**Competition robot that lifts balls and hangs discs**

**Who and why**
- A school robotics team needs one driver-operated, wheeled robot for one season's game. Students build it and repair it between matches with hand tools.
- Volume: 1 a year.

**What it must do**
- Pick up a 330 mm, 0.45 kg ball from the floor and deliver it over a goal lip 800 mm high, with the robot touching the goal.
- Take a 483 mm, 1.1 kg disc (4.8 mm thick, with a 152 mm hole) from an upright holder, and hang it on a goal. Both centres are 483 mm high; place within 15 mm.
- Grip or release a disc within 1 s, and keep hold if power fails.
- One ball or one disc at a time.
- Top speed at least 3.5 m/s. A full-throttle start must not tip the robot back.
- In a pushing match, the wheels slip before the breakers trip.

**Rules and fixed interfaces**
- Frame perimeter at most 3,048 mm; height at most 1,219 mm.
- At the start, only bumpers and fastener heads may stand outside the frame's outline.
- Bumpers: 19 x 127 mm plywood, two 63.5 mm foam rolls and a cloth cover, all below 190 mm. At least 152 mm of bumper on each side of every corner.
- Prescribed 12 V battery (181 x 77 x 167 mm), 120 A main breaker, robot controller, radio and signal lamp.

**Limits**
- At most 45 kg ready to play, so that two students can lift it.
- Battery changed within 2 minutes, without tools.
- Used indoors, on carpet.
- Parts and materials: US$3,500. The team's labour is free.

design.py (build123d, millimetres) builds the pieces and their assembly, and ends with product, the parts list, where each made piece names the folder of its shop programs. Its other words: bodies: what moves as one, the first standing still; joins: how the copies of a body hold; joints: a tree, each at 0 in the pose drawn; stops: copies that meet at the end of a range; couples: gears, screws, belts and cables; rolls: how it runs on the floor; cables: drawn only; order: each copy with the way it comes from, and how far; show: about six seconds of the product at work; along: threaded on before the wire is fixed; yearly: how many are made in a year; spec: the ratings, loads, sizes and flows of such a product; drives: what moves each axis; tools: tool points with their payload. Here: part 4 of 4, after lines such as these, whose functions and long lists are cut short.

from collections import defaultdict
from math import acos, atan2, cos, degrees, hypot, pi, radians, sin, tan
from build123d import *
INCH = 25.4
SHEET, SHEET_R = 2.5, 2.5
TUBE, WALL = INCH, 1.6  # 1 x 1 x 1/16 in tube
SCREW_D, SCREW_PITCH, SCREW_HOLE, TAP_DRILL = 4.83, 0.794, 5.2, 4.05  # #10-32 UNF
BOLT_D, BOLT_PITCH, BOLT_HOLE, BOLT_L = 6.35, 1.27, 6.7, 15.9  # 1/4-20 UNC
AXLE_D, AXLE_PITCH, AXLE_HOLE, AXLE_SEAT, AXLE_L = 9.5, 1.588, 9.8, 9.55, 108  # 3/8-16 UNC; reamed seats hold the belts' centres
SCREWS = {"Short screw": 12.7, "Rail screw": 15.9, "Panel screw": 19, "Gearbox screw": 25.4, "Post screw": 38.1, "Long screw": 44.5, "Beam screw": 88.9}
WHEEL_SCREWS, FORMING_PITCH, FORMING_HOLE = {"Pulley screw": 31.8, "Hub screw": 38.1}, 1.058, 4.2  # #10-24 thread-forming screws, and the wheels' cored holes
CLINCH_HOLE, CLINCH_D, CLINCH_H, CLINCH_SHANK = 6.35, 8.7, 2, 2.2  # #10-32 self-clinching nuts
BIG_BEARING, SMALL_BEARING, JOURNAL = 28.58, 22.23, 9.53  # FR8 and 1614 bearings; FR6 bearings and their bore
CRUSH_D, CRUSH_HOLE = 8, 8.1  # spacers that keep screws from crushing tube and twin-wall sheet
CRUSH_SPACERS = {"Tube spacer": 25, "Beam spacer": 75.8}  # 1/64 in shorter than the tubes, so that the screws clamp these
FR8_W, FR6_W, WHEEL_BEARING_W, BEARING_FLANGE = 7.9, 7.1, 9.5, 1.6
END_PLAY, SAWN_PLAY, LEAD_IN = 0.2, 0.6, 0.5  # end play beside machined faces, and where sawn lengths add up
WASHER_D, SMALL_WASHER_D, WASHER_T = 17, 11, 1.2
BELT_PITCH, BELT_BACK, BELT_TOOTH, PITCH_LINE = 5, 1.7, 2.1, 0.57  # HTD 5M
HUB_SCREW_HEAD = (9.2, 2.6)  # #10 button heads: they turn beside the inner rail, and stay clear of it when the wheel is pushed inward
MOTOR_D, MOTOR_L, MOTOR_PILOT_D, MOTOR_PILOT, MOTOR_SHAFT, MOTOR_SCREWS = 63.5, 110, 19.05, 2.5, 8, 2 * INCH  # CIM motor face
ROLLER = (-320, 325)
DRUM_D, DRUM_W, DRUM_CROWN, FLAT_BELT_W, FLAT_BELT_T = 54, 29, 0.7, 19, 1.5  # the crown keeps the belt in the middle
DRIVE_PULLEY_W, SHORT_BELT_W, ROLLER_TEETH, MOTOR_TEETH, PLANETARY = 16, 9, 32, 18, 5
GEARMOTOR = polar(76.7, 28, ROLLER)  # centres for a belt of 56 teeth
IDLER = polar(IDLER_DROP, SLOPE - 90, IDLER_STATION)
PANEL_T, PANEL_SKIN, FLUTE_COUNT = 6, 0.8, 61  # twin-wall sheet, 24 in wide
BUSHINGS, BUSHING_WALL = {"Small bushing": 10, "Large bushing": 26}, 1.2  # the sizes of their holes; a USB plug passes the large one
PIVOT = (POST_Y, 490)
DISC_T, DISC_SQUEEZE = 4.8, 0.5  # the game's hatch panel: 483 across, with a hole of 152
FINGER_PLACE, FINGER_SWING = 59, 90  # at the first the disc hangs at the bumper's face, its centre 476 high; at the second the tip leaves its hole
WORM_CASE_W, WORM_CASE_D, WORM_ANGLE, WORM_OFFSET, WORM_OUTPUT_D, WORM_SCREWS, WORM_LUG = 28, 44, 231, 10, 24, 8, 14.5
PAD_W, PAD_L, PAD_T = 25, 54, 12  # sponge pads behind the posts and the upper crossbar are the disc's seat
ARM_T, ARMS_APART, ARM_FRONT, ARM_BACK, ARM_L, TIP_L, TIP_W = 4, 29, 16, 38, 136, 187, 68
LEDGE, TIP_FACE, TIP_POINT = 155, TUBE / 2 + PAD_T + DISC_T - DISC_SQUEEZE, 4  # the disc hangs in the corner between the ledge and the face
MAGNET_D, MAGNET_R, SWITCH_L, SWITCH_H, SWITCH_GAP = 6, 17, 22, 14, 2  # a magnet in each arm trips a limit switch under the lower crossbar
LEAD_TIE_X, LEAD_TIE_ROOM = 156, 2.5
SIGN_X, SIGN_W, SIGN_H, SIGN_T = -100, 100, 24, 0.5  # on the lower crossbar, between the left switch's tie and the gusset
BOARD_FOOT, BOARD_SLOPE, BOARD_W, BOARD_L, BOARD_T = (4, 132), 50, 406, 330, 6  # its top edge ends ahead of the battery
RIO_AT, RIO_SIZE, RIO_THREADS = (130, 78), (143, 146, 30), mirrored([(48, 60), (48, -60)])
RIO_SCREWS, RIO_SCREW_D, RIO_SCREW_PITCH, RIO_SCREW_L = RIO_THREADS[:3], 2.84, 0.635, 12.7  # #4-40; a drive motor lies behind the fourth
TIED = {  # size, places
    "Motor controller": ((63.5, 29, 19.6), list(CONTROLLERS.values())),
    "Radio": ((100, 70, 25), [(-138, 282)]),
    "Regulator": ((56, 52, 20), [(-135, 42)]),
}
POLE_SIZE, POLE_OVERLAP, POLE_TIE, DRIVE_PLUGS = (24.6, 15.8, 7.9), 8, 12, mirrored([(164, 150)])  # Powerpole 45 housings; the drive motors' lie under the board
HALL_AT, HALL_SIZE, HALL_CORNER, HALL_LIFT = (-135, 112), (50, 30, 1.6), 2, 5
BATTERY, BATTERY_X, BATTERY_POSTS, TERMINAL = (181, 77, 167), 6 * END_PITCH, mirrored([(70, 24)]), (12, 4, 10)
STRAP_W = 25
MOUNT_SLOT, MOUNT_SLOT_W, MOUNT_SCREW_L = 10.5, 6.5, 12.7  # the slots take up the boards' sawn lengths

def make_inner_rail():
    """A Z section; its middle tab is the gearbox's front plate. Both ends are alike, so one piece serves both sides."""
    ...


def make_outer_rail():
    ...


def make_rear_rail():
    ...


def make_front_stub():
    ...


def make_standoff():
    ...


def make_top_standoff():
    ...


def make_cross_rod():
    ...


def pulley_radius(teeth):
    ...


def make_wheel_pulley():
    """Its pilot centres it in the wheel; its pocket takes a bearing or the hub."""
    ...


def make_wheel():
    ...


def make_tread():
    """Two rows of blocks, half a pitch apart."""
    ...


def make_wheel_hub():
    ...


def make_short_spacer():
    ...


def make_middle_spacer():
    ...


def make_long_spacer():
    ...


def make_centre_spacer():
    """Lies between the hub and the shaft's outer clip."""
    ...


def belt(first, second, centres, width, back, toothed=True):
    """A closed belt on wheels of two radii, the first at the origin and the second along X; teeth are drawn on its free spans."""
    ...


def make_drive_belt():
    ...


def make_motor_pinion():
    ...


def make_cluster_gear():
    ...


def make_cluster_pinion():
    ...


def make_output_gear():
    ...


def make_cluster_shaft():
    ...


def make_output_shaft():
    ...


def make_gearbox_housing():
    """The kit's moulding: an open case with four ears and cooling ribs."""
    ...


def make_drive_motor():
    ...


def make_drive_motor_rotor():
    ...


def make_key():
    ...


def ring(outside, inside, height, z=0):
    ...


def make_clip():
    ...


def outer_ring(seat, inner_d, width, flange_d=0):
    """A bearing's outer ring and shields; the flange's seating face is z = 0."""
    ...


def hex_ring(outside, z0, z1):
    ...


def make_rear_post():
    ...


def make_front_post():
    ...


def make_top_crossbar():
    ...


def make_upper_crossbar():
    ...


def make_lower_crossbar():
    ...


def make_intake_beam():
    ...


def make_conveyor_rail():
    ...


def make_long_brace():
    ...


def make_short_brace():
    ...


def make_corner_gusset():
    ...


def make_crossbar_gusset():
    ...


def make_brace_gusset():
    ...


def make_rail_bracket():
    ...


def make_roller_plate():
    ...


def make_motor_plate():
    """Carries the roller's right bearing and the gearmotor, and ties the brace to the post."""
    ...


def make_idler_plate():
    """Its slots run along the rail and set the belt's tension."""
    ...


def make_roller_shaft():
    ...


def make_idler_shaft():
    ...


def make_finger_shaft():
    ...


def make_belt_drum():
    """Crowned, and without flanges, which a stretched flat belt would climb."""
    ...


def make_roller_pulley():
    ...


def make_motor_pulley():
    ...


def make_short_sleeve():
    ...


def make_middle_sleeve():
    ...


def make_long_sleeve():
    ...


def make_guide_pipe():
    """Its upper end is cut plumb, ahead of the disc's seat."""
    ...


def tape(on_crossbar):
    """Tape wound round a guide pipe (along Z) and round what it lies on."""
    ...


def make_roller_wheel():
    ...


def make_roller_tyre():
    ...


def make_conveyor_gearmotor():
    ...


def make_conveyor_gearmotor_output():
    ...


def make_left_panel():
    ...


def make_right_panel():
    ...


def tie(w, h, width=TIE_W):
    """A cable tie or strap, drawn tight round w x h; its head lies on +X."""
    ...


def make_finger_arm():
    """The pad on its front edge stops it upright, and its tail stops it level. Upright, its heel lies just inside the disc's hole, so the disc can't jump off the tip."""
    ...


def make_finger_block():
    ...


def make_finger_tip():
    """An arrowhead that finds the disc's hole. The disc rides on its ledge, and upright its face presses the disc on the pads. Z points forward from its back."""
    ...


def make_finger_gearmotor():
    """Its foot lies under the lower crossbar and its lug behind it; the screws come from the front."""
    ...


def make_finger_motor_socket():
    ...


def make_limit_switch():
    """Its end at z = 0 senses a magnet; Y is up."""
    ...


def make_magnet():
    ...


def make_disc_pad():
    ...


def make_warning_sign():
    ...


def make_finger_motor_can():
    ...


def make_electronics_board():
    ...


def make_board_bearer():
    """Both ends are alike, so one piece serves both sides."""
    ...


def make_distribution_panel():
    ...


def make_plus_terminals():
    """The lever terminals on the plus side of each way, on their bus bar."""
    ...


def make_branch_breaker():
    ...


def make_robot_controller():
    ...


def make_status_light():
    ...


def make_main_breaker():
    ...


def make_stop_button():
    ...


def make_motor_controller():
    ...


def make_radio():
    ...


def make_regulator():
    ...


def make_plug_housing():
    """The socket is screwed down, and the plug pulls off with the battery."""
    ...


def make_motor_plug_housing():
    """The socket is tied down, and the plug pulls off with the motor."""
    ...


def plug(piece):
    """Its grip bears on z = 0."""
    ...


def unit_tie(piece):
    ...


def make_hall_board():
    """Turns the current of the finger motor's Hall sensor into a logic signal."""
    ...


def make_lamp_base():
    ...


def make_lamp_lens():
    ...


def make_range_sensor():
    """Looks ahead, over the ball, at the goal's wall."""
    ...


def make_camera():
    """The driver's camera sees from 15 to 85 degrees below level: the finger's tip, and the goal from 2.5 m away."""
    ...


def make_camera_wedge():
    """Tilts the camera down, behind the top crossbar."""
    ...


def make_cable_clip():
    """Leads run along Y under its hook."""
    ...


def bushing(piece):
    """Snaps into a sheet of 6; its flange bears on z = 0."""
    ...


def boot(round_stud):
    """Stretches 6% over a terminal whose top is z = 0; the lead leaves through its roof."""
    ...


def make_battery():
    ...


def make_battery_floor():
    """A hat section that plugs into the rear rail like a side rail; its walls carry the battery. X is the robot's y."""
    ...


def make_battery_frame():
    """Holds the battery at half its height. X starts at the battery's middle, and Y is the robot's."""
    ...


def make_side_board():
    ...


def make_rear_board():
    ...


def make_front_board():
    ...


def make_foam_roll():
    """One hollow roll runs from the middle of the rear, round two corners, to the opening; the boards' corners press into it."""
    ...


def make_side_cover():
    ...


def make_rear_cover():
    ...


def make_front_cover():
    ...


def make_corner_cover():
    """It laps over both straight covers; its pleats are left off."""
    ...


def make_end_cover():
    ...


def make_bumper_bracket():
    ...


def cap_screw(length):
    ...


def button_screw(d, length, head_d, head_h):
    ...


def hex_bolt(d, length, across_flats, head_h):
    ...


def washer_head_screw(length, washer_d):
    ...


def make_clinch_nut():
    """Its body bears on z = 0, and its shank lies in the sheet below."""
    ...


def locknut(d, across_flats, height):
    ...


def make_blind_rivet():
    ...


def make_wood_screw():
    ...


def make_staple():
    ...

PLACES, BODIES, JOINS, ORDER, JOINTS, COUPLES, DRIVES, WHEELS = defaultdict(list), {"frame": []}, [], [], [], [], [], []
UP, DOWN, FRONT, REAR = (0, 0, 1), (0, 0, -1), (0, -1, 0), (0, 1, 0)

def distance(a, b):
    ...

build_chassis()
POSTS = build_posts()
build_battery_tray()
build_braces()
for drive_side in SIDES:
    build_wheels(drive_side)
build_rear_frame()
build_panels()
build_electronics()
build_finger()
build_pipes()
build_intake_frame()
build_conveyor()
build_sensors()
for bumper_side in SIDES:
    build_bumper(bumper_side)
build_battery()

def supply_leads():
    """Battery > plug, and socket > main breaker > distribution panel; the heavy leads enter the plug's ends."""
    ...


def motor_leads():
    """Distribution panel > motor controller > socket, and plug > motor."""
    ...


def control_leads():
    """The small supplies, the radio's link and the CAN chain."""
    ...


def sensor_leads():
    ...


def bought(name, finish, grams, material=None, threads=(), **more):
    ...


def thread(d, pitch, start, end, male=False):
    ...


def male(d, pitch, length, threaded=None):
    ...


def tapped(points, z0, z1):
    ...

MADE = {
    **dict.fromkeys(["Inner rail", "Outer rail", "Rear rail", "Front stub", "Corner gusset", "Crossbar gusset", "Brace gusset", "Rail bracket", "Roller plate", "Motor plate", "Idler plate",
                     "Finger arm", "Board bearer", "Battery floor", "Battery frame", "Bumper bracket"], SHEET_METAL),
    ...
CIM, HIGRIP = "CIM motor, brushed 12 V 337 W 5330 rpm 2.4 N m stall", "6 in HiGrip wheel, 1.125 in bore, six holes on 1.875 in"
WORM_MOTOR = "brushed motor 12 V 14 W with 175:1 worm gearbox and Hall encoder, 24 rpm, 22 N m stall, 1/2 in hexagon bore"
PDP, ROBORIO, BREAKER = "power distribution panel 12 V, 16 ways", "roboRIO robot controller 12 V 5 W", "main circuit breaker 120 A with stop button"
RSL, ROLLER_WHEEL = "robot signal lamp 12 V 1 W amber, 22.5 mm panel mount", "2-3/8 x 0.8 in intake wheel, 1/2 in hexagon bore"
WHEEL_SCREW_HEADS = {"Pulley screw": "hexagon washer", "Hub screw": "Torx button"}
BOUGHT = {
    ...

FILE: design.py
    "Magnet": {"bought": f"MAGNET {MAGNET_D}x{ARM_T}"},
    "Disc pad": bought(f"self-adhesive sponge rubber pad {PAD_W} x {PAD_L} x {PAD_T}", "black rubber", 3, "foam"),
    "Warning sign": bought(f"self-adhesive warning sign {SIGN_W} x {SIGN_H}, crushed hand, main breaker off before reaching in", "yellow plastic", 2, "PVC"),
    "Finger motor can": bought(WORM_MOTOR, "zinc steel", 220, "steel"),
    "Finger gearmotor output": bought(WORM_MOTOR, "white plastic", 30, "acetal (POM)"),
    "Wheel": bought(HIGRIP, "black plastic", 150, "PC"),
    "Tread": bought(HIGRIP, "#ece6d4 rubber", 100, "rubber"),
    "Roller wheel": bought(ROLLER_WHEEL, "black plastic", 16, "PP"),
    "Roller tyre": bought(ROLLER_WHEEL, "#9a9c9a rubber", 26, "rubber"),
    "Drive belt": bought("toothed belt HTD 655-5M-15, 5 mm pitch", "black rubber", 36, "rubber"),
    "Motor belt": bought("toothed belt HTD 280-5M-9, 5 mm pitch", "black rubber", 9, "rubber"),
    "Conveyor belt": bought("flat urethane belt 19 x 1.5, welded to 2000, which is 4% short of its path", "black rubber", 70, "rubber"),
    **{f"{kind} bearing {part} ring": bought(name, "steel", grams * share, "steel")
       for kind, name, grams in (("Small", "flanged ball bearing FR6ZZ 9.53 x 22.23 x 7.1", 12), ("Hex", "flanged ball bearing FR8ZZ, 12.7 hexagon x 28.58 x 7.9", 22), ("Wheel", "ball bearing 1614ZZ 9.53 x 28.58 x 9.5", 28))
       for part, share in (("outer", 0.75), ("inner", 0.25))},
    **{name: bought(f"socket cap screw #10-32 x {length} mm" + ", with nylon patch" * (name == "Short screw"), "blackened steel", round(1.5 + 0.13 * length, 1), "steel", male(SCREW_D, SCREW_PITCH, length)) for name, length in SCREWS.items()},
    **{name: bought(f"thread-forming {WHEEL_SCREW_HEADS[name]} head screw #10-24 x {length} mm", "zinc steel", round(1.5 + 0.12 * length, 1), "steel", male(SCREW_D, -FORMING_PITCH, length)) for name, length in WHEEL_SCREWS.items()},
    "Bumper screw": bought(f"flanged button head screw #10-32 x {MOUNT_SCREW_L} mm, with nylon patch", "zinc steel", 3, "steel", male(SCREW_D, SCREW_PITCH, MOUNT_SCREW_L)),
    "Clinch nut": bought("self-clinching nut #10-32, for sheet of 2.3 and more", "zinc steel", 1, "steel", tapped([(0, 0)], CLINCH_H, -CLINCH_SHANK)),
    "Locknut": bought("nylon-insert nut #10-32", "zinc steel", 2, "steel", tapped([(0, 0)], 0, 6)),
    "Standoff bolt": bought("hexagon bolt 1/4-20 x 5/8 in, thread lock", "zinc steel", 6, "steel", male(BOLT_D, BOLT_PITCH, BOLT_L)),
    "Axle bolt": bought("hexagon bolt 3/8-16 x 4.25 in", "zinc steel", 65, "steel", male(AXLE_D, AXLE_PITCH, AXLE_L, INCH)),
    "Axle nut": bought("nylon-insert nut 3/8-16", "zinc steel", 8, "steel", [thread(AXLE_D, AXLE_PITCH, (0, 0, 0), (0, 0, 11.4))]),
    "End washer": bought("fender washer #10 x 17 mm", "zinc steel", 2, "steel"),
    "Washer": bought("plain washer #10 x 11 mm", "zinc steel", 0.7, "steel"),
    **{name: bought(f"aluminium spacer #10, {CRUSH_D} x {length}", "aluminium", round(0.08 * length), "aluminium") for name, length in CRUSH_SPACERS.items()},
    "Panel spacer": bought("aluminium spacer #10, 8 x 6", "aluminium", 0.5, "aluminium"),
    "Blind rivet": bought("blind rivet 4 x 8, aluminium", "aluminium", 0.4, "aluminium", set=True),
    "Key": bought("parallel key 2 x 2 x 14", "steel", 0.4, "steel"),
    "Push-on ring": bought("push-on retaining ring 8", "blackened steel", 0.4, "spring steel"),
    "Clip": {"bought": "DIN6799 10"},
    "Controller screw": bought("button head screw #4-40 x 1/2 in, with nylon patch", "zinc steel", 0.7, "steel", male(RIO_SCREW_D, RIO_SCREW_PITCH, RIO_SCREW_L)),
    "Socket screw": {"bought": "ISO7045 M3x30"},
    "Hall board screw": {"bought": "ISO7045 M3x20"},
    "Camera screw": {"bought": "TAPPING 2.9x9.5"},
    "Small locknut": {"bought": "ISO10511 M3"},
    "Board spacer": bought("nylon spacer 3.2 x 6 x 5", "white plastic", 0.1, "PA6"),
    "Corner screw": {"bought": "WOOD 4x50"},
    "Bracket screw": {"bought": "TAPPING 4.8x19"},
    "Staple": bought("staple 10 x 10", "zinc steel", 0.1, "steel"),
    "Foam roll": bought("hollow foam roll 63.5 x 1400", "#1832a8 plastic", 110, "foam"),
    **{name: bought("cable tie 4.8 x 300", "black plastic", 1.5, "PA6", flexible=True) for name in ("Panel tie", "Switch tie", "Lead tie", "Socket tie", "Drive socket tie", *(f"{piece} tie" for piece in TIED))},
    "Upper tape": bought("cloth tape 36 mm, orange", "#e8641e fabric", 3, "fabric"),
    "Lower tape": bought("cloth tape 26 mm, black", "black fabric", 2, "fabric"),
    "Battery strap": bought("hook-and-loop cinch strap 25 x 600", "black fabric", 15, "fabric"),
    "Battery": bought("sealed lead-acid battery 12 V 18 Ah", "grey plastic", 5800),
    **dict.fromkeys(["Battery socket", "Battery plug"], bought("SB50 two-pole plug and socket, 50 A continuous, 6 AWG", "red plastic", 30)),
    **dict.fromkeys(["Motor socket", "Motor plug"], bought("Powerpole 45 two-pole plug and socket, 45 A, 12 AWG", "red plastic", 5)),
    "Signal plug": bought("three-way 2.54 mm lead plug", "black plastic", 0.5),
    "Lamp plug": bought("two-way 2.54 mm lead plug", "black plastic", 0.4),
    "Ethernet plug": bought("RJ45 plug of a patch lead", "blue plastic", 2),
    "USB plug": bought("USB A plug of the camera's lead", "black plastic", 4),
    "Barrel plug": bought("barrel plug 5.5 x 2.1", "black plastic", 3),
    "Finger motor plug": bought("four-way harness plug for the worm gearmotor, 15 A", "black plastic", 3),
    "Battery boot": bought("insulating boot for a battery terminal, 6 AWG", "black rubber", 3, "rubber"),
    "Stud boot": bought("insulating boot for a 1/4 in stud, 6 AWG", "red rubber", 2, "rubber"),
    "Main breaker": bought(BREAKER, "black plastic", 110),
    "Stop button": bought(BREAKER, "red plastic", 1),
    "Distribution panel": bought(PDP, "black plastic", 520),
    "Plus terminals": bought(PDP, "#a8281e plastic", 80),
    "Branch breaker": bought("self-resetting blade circuit breaker 12 V 40 A", "dark grey plastic", 12),
    "Finger breaker": bought("self-resetting blade circuit breaker 12 V 5 A", "dark grey plastic", 8),
    "Robot controller": bought(ROBORIO, "grey plastic", 330, threads=[thread(RIO_SCREW_D, RIO_SCREW_PITCH, (x, y, 0), (x, y, 8)) for x, y in RIO_THREADS]),
    "Status light": bought(ROBORIO, "red plastic", 0.5),
    "Motor controller": bought("Victor SPX brushed motor controller 12 V 60 A, 100 A peak, CAN", "black plastic", 90),
    "Radio": bought("OM5P-AN radio 12 V 8 W", "white plastic", 120),
    "Regulator": bought("voltage regulator module 12 V 2 A and 5 V 2 A", "black plastic", 50),
    "Signal lamp": bought(RSL, "black plastic", 50, threads=[thread(22, 1.5, (0, 0, 0), (0, 0, -18), True)]),
    "Signal lamp lens": bought(RSL, "#f07818 plastic", 15),
    "Lamp nut": bought("panel nut M22 x 1.5", "black plastic", 4, "PA6", [thread(22, 1.5, (0, 0, 0), (0, 0, 6))]),
    "Range sensor": bought("infrared range sensor 5 V 0.1 W", "black plastic", 12),
    "Camera": bought("wide-angle USB camera 5 V 1 W, 70 degrees of view up and down", "black plastic", 25),
    "Cable clip": bought("adhesive cable clip 25 x 25", "white plastic", 1.5, "PA6"),
    **{name: bought(f"snap bushing for a {d} mm hole in 6 mm sheet", "white plastic", round(d / 20, 1), "PA6") for name, d in BUSHINGS.items()},
}


def folder(piece):
    return piece.lower().replace(" ", "_")


def each(piece, shape):
    """All copies of a piece, in their places."""
    return [place * shape for place in PLACES[piece]]


if __name__ == "__main__":
    assembly = Compound(children=[
        *each("Inner rail", make_inner_rail()),  # Inner rail
        *each("Outer rail", make_outer_rail()),  # Outer rail
        *each("Rear rail", make_rear_rail()),  # Rear rail
        *each("Front stub", make_front_stub()),  # Front stub
        *each("Corner gusset", make_corner_gusset()),  # Corner gusset
        *each("Crossbar gusset", make_crossbar_gusset()),  # Crossbar gusset
        *each("Brace gusset", make_brace_gusset()),  # Brace gusset
        *each("Rail bracket", make_rail_bracket()),  # Rail bracket
        *each("Roller plate", make_roller_plate()),  # Roller plate
        *each("Motor plate", make_motor_plate()),  # Motor plate
        *each("Idler plate", make_idler_plate()),  # Idler plate
        *each("Finger arm", make_finger_arm()),  # Finger arm
        *each("Board bearer", make_board_bearer()),  # Board bearer
        *each("Battery floor", make_battery_floor()),  # Battery floor
        *each("Battery frame", make_battery_frame()),  # Battery frame
        *each("Bumper bracket", make_bumper_bracket()),  # Bumper bracket
        *each("Rear post", make_rear_post()),  # Rear post
        *each("Front post", make_front_post()),  # Front post
        *each("Top crossbar", make_top_crossbar()),  # Top crossbar
        *each("Upper crossbar", make_upper_crossbar()),  # Upper crossbar
        *each("Lower crossbar", make_lower_crossbar()),  # Lower crossbar
        *each("Intake beam", make_intake_beam()),  # Intake beam
        *each("Conveyor rail", make_conveyor_rail()),  # Conveyor rail
        *each("Long brace", make_long_brace()),  # Long brace
        *each("Short brace", make_short_brace()),  # Short brace
        *each("Wheel hub", make_wheel_hub()),  # Wheel hub
        *each("Short spacer", make_short_spacer()),  # Short spacer
        *each("Middle spacer", make_middle_spacer()),  # Middle spacer
        *each("Long spacer", make_long_spacer()),  # Long spacer
        *each("Gearbox housing", make_gearbox_housing()),  # Gearbox housing
        *each("Wheel pulley", make_wheel_pulley()),  # Wheel pulley
        *each("Belt drum", make_belt_drum()),  # Belt drum
        *each("Roller pulley", make_roller_pulley()),  # Roller pulley
        *each("Motor pulley", make_motor_pulley()),  # Motor pulley
        *each("Finger block", make_finger_block()),  # Finger block
        *each("Camera wedge", make_camera_wedge()),  # Camera wedge
        *each("Motor pinion", make_motor_pinion()),  # Motor pinion
        *each("Cluster gear", make_cluster_gear()),  # Cluster gear
        *each("Cluster pinion", make_cluster_pinion()),  # Cluster pinion
        *each("Output gear", make_output_gear()),  # Output gear
        *each("Cluster shaft", make_cluster_shaft()),  # Cluster shaft
        *each("Output shaft", make_output_shaft()),  # Output shaft
        *each("Short sleeve", make_short_sleeve()),  # Short sleeve
        *each("Middle sleeve", make_middle_sleeve()),  # Middle sleeve
        *each("Long sleeve", make_long_sleeve()),  # Long sleeve
        *each("Centre spacer", make_centre_spacer()),  # Centre spacer
        *each("Guide pipe", make_guide_pipe()),  # Guide pipe
        *each("Side board", make_side_board()),  # Side board
        *each("Rear board", make_rear_board()),  # Rear board
        *each("Front board", make_front_board()),  # Front board
        *each("Side cover", make_side_cover()),  # Side cover
        *each("Rear cover", make_rear_cover()),  # Rear cover
        *each("Front cover", make_front_cover()),  # Front cover
        *each("Corner cover", make_corner_cover()),  # Corner cover
        *each("End cover", make_end_cover()),  # End cover
        *each("Left panel", make_left_panel()),  # Left panel
        *each("Right panel", make_right_panel()),  # Right panel
        *each("Electronics board", make_electronics_board()),  # Electronics board
        *each("Roller shaft", make_roller_shaft()),  # Roller shaft
        *each("Idler shaft", make_idler_shaft()),  # Idler shaft
        *each("Finger shaft", make_finger_shaft()),  # Finger shaft
        *each("Standoff", make_standoff()),  # Standoff
        *each("Top standoff", make_top_standoff()),  # Top standoff
        *each("Cross rod", make_cross_rod()),  # Cross rod
        *each("Finger tip", make_finger_tip()),  # Finger tip
        *each("Hall board", make_hall_board()),  # Hall board
        *each("Drive motor", make_drive_motor()),  # Drive motor
        *each("Drive motor rotor", make_drive_motor_rotor()),  # Drive motor rotor
        *each("Conveyor gearmotor", make_conveyor_gearmotor()),  # Conveyor gearmotor
        *each("Conveyor gearmotor output", make_conveyor_gearmotor_output()),  # Conveyor gearmotor output
        *each("Finger gearmotor", make_finger_gearmotor()),  # Finger gearmotor
        *each("Finger motor can", make_finger_motor_can()),  # Finger motor can
        *each("Finger motor socket", make_finger_motor_socket()),  # Finger motor socket
        *each("Limit switch", make_limit_switch()),  # Limit switch
        *each("Magnet", make_magnet()),  # Magnet
        *each("Disc pad", make_disc_pad()),  # Disc pad
        *each("Warning sign", make_warning_sign()),  # Warning sign
        *each("Finger gearmotor output", hex_ring(WORM_OUTPUT_D, END_PLAY - ARMS_APART / 2, ARMS_APART / 2 - END_PLAY)),  # Finger gearmotor output
        *each("Wheel", make_wheel()),  # Wheel
        *each("Tread", make_tread()),  # Tread
        *each("Roller wheel", make_roller_wheel()),  # Roller wheel
        *each("Roller tyre", make_roller_tyre()),  # Roller tyre
        *each("Drive belt", make_drive_belt()),  # Drive belt
        *each("Motor belt", belt(pulley_radius(ROLLER_TEETH), pulley_radius(MOTOR_TEETH), distance(ROLLER, GEARMOTOR), SHORT_BELT_W, BELT_BACK)),  # Motor belt
        *each("Conveyor belt", belt(DRUM_D / 2, DRUM_D / 2, distance(ROLLER, IDLER), FLAT_BELT_W, FLAT_BELT_T, False)),  # Conveyor belt
        *each("Small bearing outer ring", outer_ring(SMALL_BEARING, 13.5, FR6_W, 24.6)),  # Small bearing outer ring
        *each("Small bearing inner ring", ring(13.5, JOURNAL, FR6_W, -BEARING_FLANGE)),  # Small bearing inner ring
        *each("Hex bearing outer ring", outer_ring(BIG_BEARING, 18, FR8_W, 31.1)),  # Hex bearing outer ring
        *each("Hex bearing inner ring", hex_ring(18, -BEARING_FLANGE, FR8_W - BEARING_FLANGE)),  # Hex bearing inner ring
        *each("Wheel bearing outer ring", outer_ring(BIG_BEARING, 15, WHEEL_BEARING_W)),  # Wheel bearing outer ring
        *each("Wheel bearing inner ring", ring(15, JOURNAL, WHEEL_BEARING_W)),  # Wheel bearing inner ring
        *each("Short screw", cap_screw(SCREWS["Short screw"])),  # Short screw
        *each("Rail screw", cap_screw(SCREWS["Rail screw"])),  # Rail screw
        *each("Panel screw", cap_screw(SCREWS["Panel screw"])),  # Panel screw
        *each("Gearbox screw", cap_screw(SCREWS["Gearbox screw"])),  # Gearbox screw
        *each("Post screw", cap_screw(SCREWS["Post screw"])),  # Post screw
        *each("Long screw", cap_screw(SCREWS["Long screw"])),  # Long screw
        *each("Beam screw", cap_screw(SCREWS["Beam screw"])),  # Beam screw
        *each("Pulley screw", washer_head_screw(WHEEL_SCREWS["Pulley screw"], 10)),  # Pulley screw
        *each("Hub screw", button_screw(SCREW_D, WHEEL_SCREWS["Hub screw"], *HUB_SCREW_HEAD)),  # Hub screw
        *each("Bumper screw", button_screw(SCREW_D, MOUNT_SCREW_L, 12, 2.8)),  # Bumper screw
        *each("Clinch nut", make_clinch_nut()),  # Clinch nut
        *each("Locknut", locknut(SCREW_D, 9.5, 6)),  # Locknut
        *each("Standoff bolt", hex_bolt(BOLT_D, BOLT_L, 11.1, 4)),  # Standoff bolt
        *each("Axle bolt", hex_bolt(AXLE_D, AXLE_L, 14.3, 6)),  # Axle bolt
        *each("Axle nut", locknut(AXLE_D, 14.3, 11.4)),  # Axle nut
        *each("End washer", ring(WASHER_D, SCREW_HOLE, WASHER_T)),  # End washer
        *each("Washer", ring(SMALL_WASHER_D, SCREW_HOLE, WASHER_T)),  # Washer
        *each("Tube spacer", ring(CRUSH_D, SCREW_HOLE, CRUSH_SPACERS["Tube spacer"])),  # Tube spacer
        *each("Beam spacer", ring(CRUSH_D, SCREW_HOLE, CRUSH_SPACERS["Beam spacer"])),  # Beam spacer
        *each("Panel spacer", ring(CRUSH_D, SCREW_HOLE, PANEL_T)),  # Panel spacer
        *each("Blind rivet", make_blind_rivet()),  # Blind rivet
        *each("Key", make_key()),  # Key
        *each("Push-on ring", ring(14, MOTOR_SHAFT - 0.04, 0.8)),  # Push-on ring
        *each("Clip", make_clip()),  # Clip
        *each("Controller screw", button_screw(RIO_SCREW_D, RIO_SCREW_L, 5.4, 1.5)),  # Controller screw
        *each("Socket screw", button_screw(3, 30, 5.6, 2.4)),  # Socket screw
        *each("Hall board screw", button_screw(3, 20, 5.6, 2.4)),  # Hall board screw
        *each("Camera screw", button_screw(2.9, 9.5, 5.6, 2.4)),  # Camera screw
        *each("Small locknut", locknut(3, 5.5, 4)),  # Small locknut
        *each("Board spacer", ring(6, 3.2, HALL_LIFT)),  # Board spacer
        *each("Corner screw", make_wood_screw()),  # Corner screw
        *each("Bracket screw", button_screw(4.8, 19, 9.5, 3.7)),  # Bracket screw
        *each("Staple", make_staple()),  # Staple
        *each("Foam roll", make_foam_roll()),  # Foam roll
        *each("Panel tie", tie(TUBE + PANEL_T, TUBE)),  # Panel tie
        *each("Switch tie", tie(TUBE + SWITCH_H, TUBE)),  # Switch tie
        *each("Lead tie", tie(TUBE + LEAD_TIE_ROOM, TUBE)),  # Lead tie
        *each("Socket tie", tie(PANEL_T + POLE_SIZE[2], POLE_SIZE[1])),  # Socket tie
        *each("Drive socket tie", tie(BOARD_T + 2 * POLE_SIZE[2], POLE_SIZE[1])),  # Drive socket tie
        *each("Motor controller tie", unit_tie("Motor controller")),  # Motor controller tie
        *each("Radio tie", unit_tie("Radio")),  # Radio tie
        *each("Regulator tie", unit_tie("Regulator")),  # Regulator tie
        *each("Upper tape", tape(True)),  # Upper tape
        *each("Lower tape", tape(False)),  # Lower tape
        *each("Battery strap", tie(BATTERY[2] + SHEET, BATTERY[1], STRAP_W)),  # Battery strap
        *each("Battery", make_battery()),  # Battery
        *each("Battery socket", make_plug_housing()),  # Battery socket
        *each("Battery plug", make_plug_housing()),  # Battery plug
        *each("Motor socket", make_motor_plug_housing()),  # Motor socket
        *each("Motor plug", make_motor_plug_housing()),  # Motor plug
        *each("Signal plug", plug("Signal plug")),  # Signal plug
        *each("Lamp plug", plug("Lamp plug")),  # Lamp plug
        *each("Ethernet plug", plug("Ethernet plug")),  # Ethernet plug
        *each("USB plug", plug("USB plug")),  # USB plug
        *each("Barrel plug", plug("Barrel plug")),  # Barrel plug
        *each("Finger motor plug", plug("Finger motor plug")),  # Finger motor plug
        *each("Battery boot", boot(round_stud=False)),  # Battery boot
        *each("Stud boot", boot(round_stud=True)),  # Stud boot
        *each("Main breaker", make_main_breaker()),  # Main breaker
        *each("Stop button", make_stop_button()),  # Stop button
        *each("Distribution panel", make_distribution_panel()),  # Distribution panel
        *each("Plus terminals", make_plus_terminals()),  # Plus terminals
        *each("Branch breaker", make_branch_breaker()),  # Branch breaker
        *each("Finger breaker", make_branch_breaker()),  # Finger breaker
        *each("Robot controller", make_robot_controller()),  # Robot controller
        *each("Status light", make_status_light()),  # Status light
        *each("Motor controller", make_motor_controller()),  # Motor controller
        *each("Radio", make_radio()),  # Radio
        *each("Regulator", make_regulator()),  # Regulator
        *each("Signal lamp", make_lamp_base()),  # Signal lamp
        *each("Signal lamp lens", make_lamp_lens()),  # Signal lamp lens
        *each("Lamp nut", ring(30, 22, 6)),  # Lamp nut
        *each("Range sensor", make_range_sensor()),  # Range sensor
        *each("Camera", make_camera()),  # Camera
        *each("Cable clip", make_cable_clip()),  # Cable clip

        *each("Small bushing", bushing("Small bushing")),  # Small bushing
        *each("Large bushing", bushing("Large bushing")),  # Large bushing
    ])

product = {
    "name": "FRC competition robot with belt elevator",
    "yearly": 1,
    "pieces": {name: {"folder": folder(name), **entry} for name, entry in MADE.items()} | BOUGHT,
    "bodies": BODIES,
    "joins": JOINS,
    "joints": JOINTS,
    "couples": COUPLES,
    "drives": DRIVES,
    "stops": [{"joint": "finger", "at": 0, "between": ["Finger arm-1", "Upper crossbar-1"]}, {"joint": "finger", "at": FINGER_SWING, "between": ["Finger arm-1", "Lower crossbar-1"]}],
    "tools": [{"on": "Finger tip-1", "at": [0, PIVOT[0] + TIP_FACE - DISC_T / 2, PIVOT[1] + LEDGE], "payload_kg": 1.1}],
    "rolls": {"along": FRONT, "wheels": WHEELS},
    # Supply: battery 12 V 18 Ah > plug > 120 A main breaker, whose red button stops everything > distribution panel; 6 AWG.
    # 12 V, 40 A each, 12 AWG, by breakers that plug into the panel: five motor controllers > keyed plugs > four drive motors and the conveyor motor.
    # The drives' controllers ramp to full output in 0.8 s, which is 0.5 g; the front wheels would lift at 0.7 g.
    # 12 V, 5 A, 18 AWG: one motor controller > keyed plug > finger motor. A stall draws about 10 A and trips the breaker.
    # 12 V, 10 A: robot controller. 12 V, 2 A from the regulator: radio, with an Ethernet lead to the robot controller.
    # CAN pair: robot controller > six motor controllers > distribution panel. The operator's stop and a lost radio link switch their outputs off.
    # 5 V, 1 A from the robot controller: range sensor (DIO 0), Hall board (DIO 2) > finger encoder, the finger's limit switches (level DIO 8, upright DIO 9), camera (USB). The PWM row stays empty.
    # 12 V, 0.12 A, switched by the robot controller: RSL port > keyed two-way plug > two-core lead > signal lamp.
    # Each limit switch trips about 3 degrees before its stop; sliding it along the crossbar sets that. Two control cycles later the arm lies on the stop,
    # the motor is cut and the encoder's count is zeroed, which finds the placing angle between the ends.
    # Heavy leads end in lugs and lever terminals, and the motor controllers' leads are their own; a pair or bundle of signal wires is one lead
    "cables": supply_leads() + motor_leads() + control_leads() + sensor_leads(),
    "order": ORDER,
    "show": [
        {"move": {"roll": 500, "roller": 1440}, "seconds": 1.5, "steady": True},
        {"move": {"roller": 3600}, "seconds": 1, "steady": True},
        {"move": {"roll": 0, "finger": FINGER_PLACE}, "seconds": 1.5},
        {"move": {"finger": FINGER_SWING}, "seconds": 0.6},
        {"move": {"roll": 250}, "seconds": 0.9},
        {"move": {"finger": 0}, "seconds": 1},
    ],
    "spec": {"size": [887, 887, 1190], "grams": 35000, "volts": 12},
}
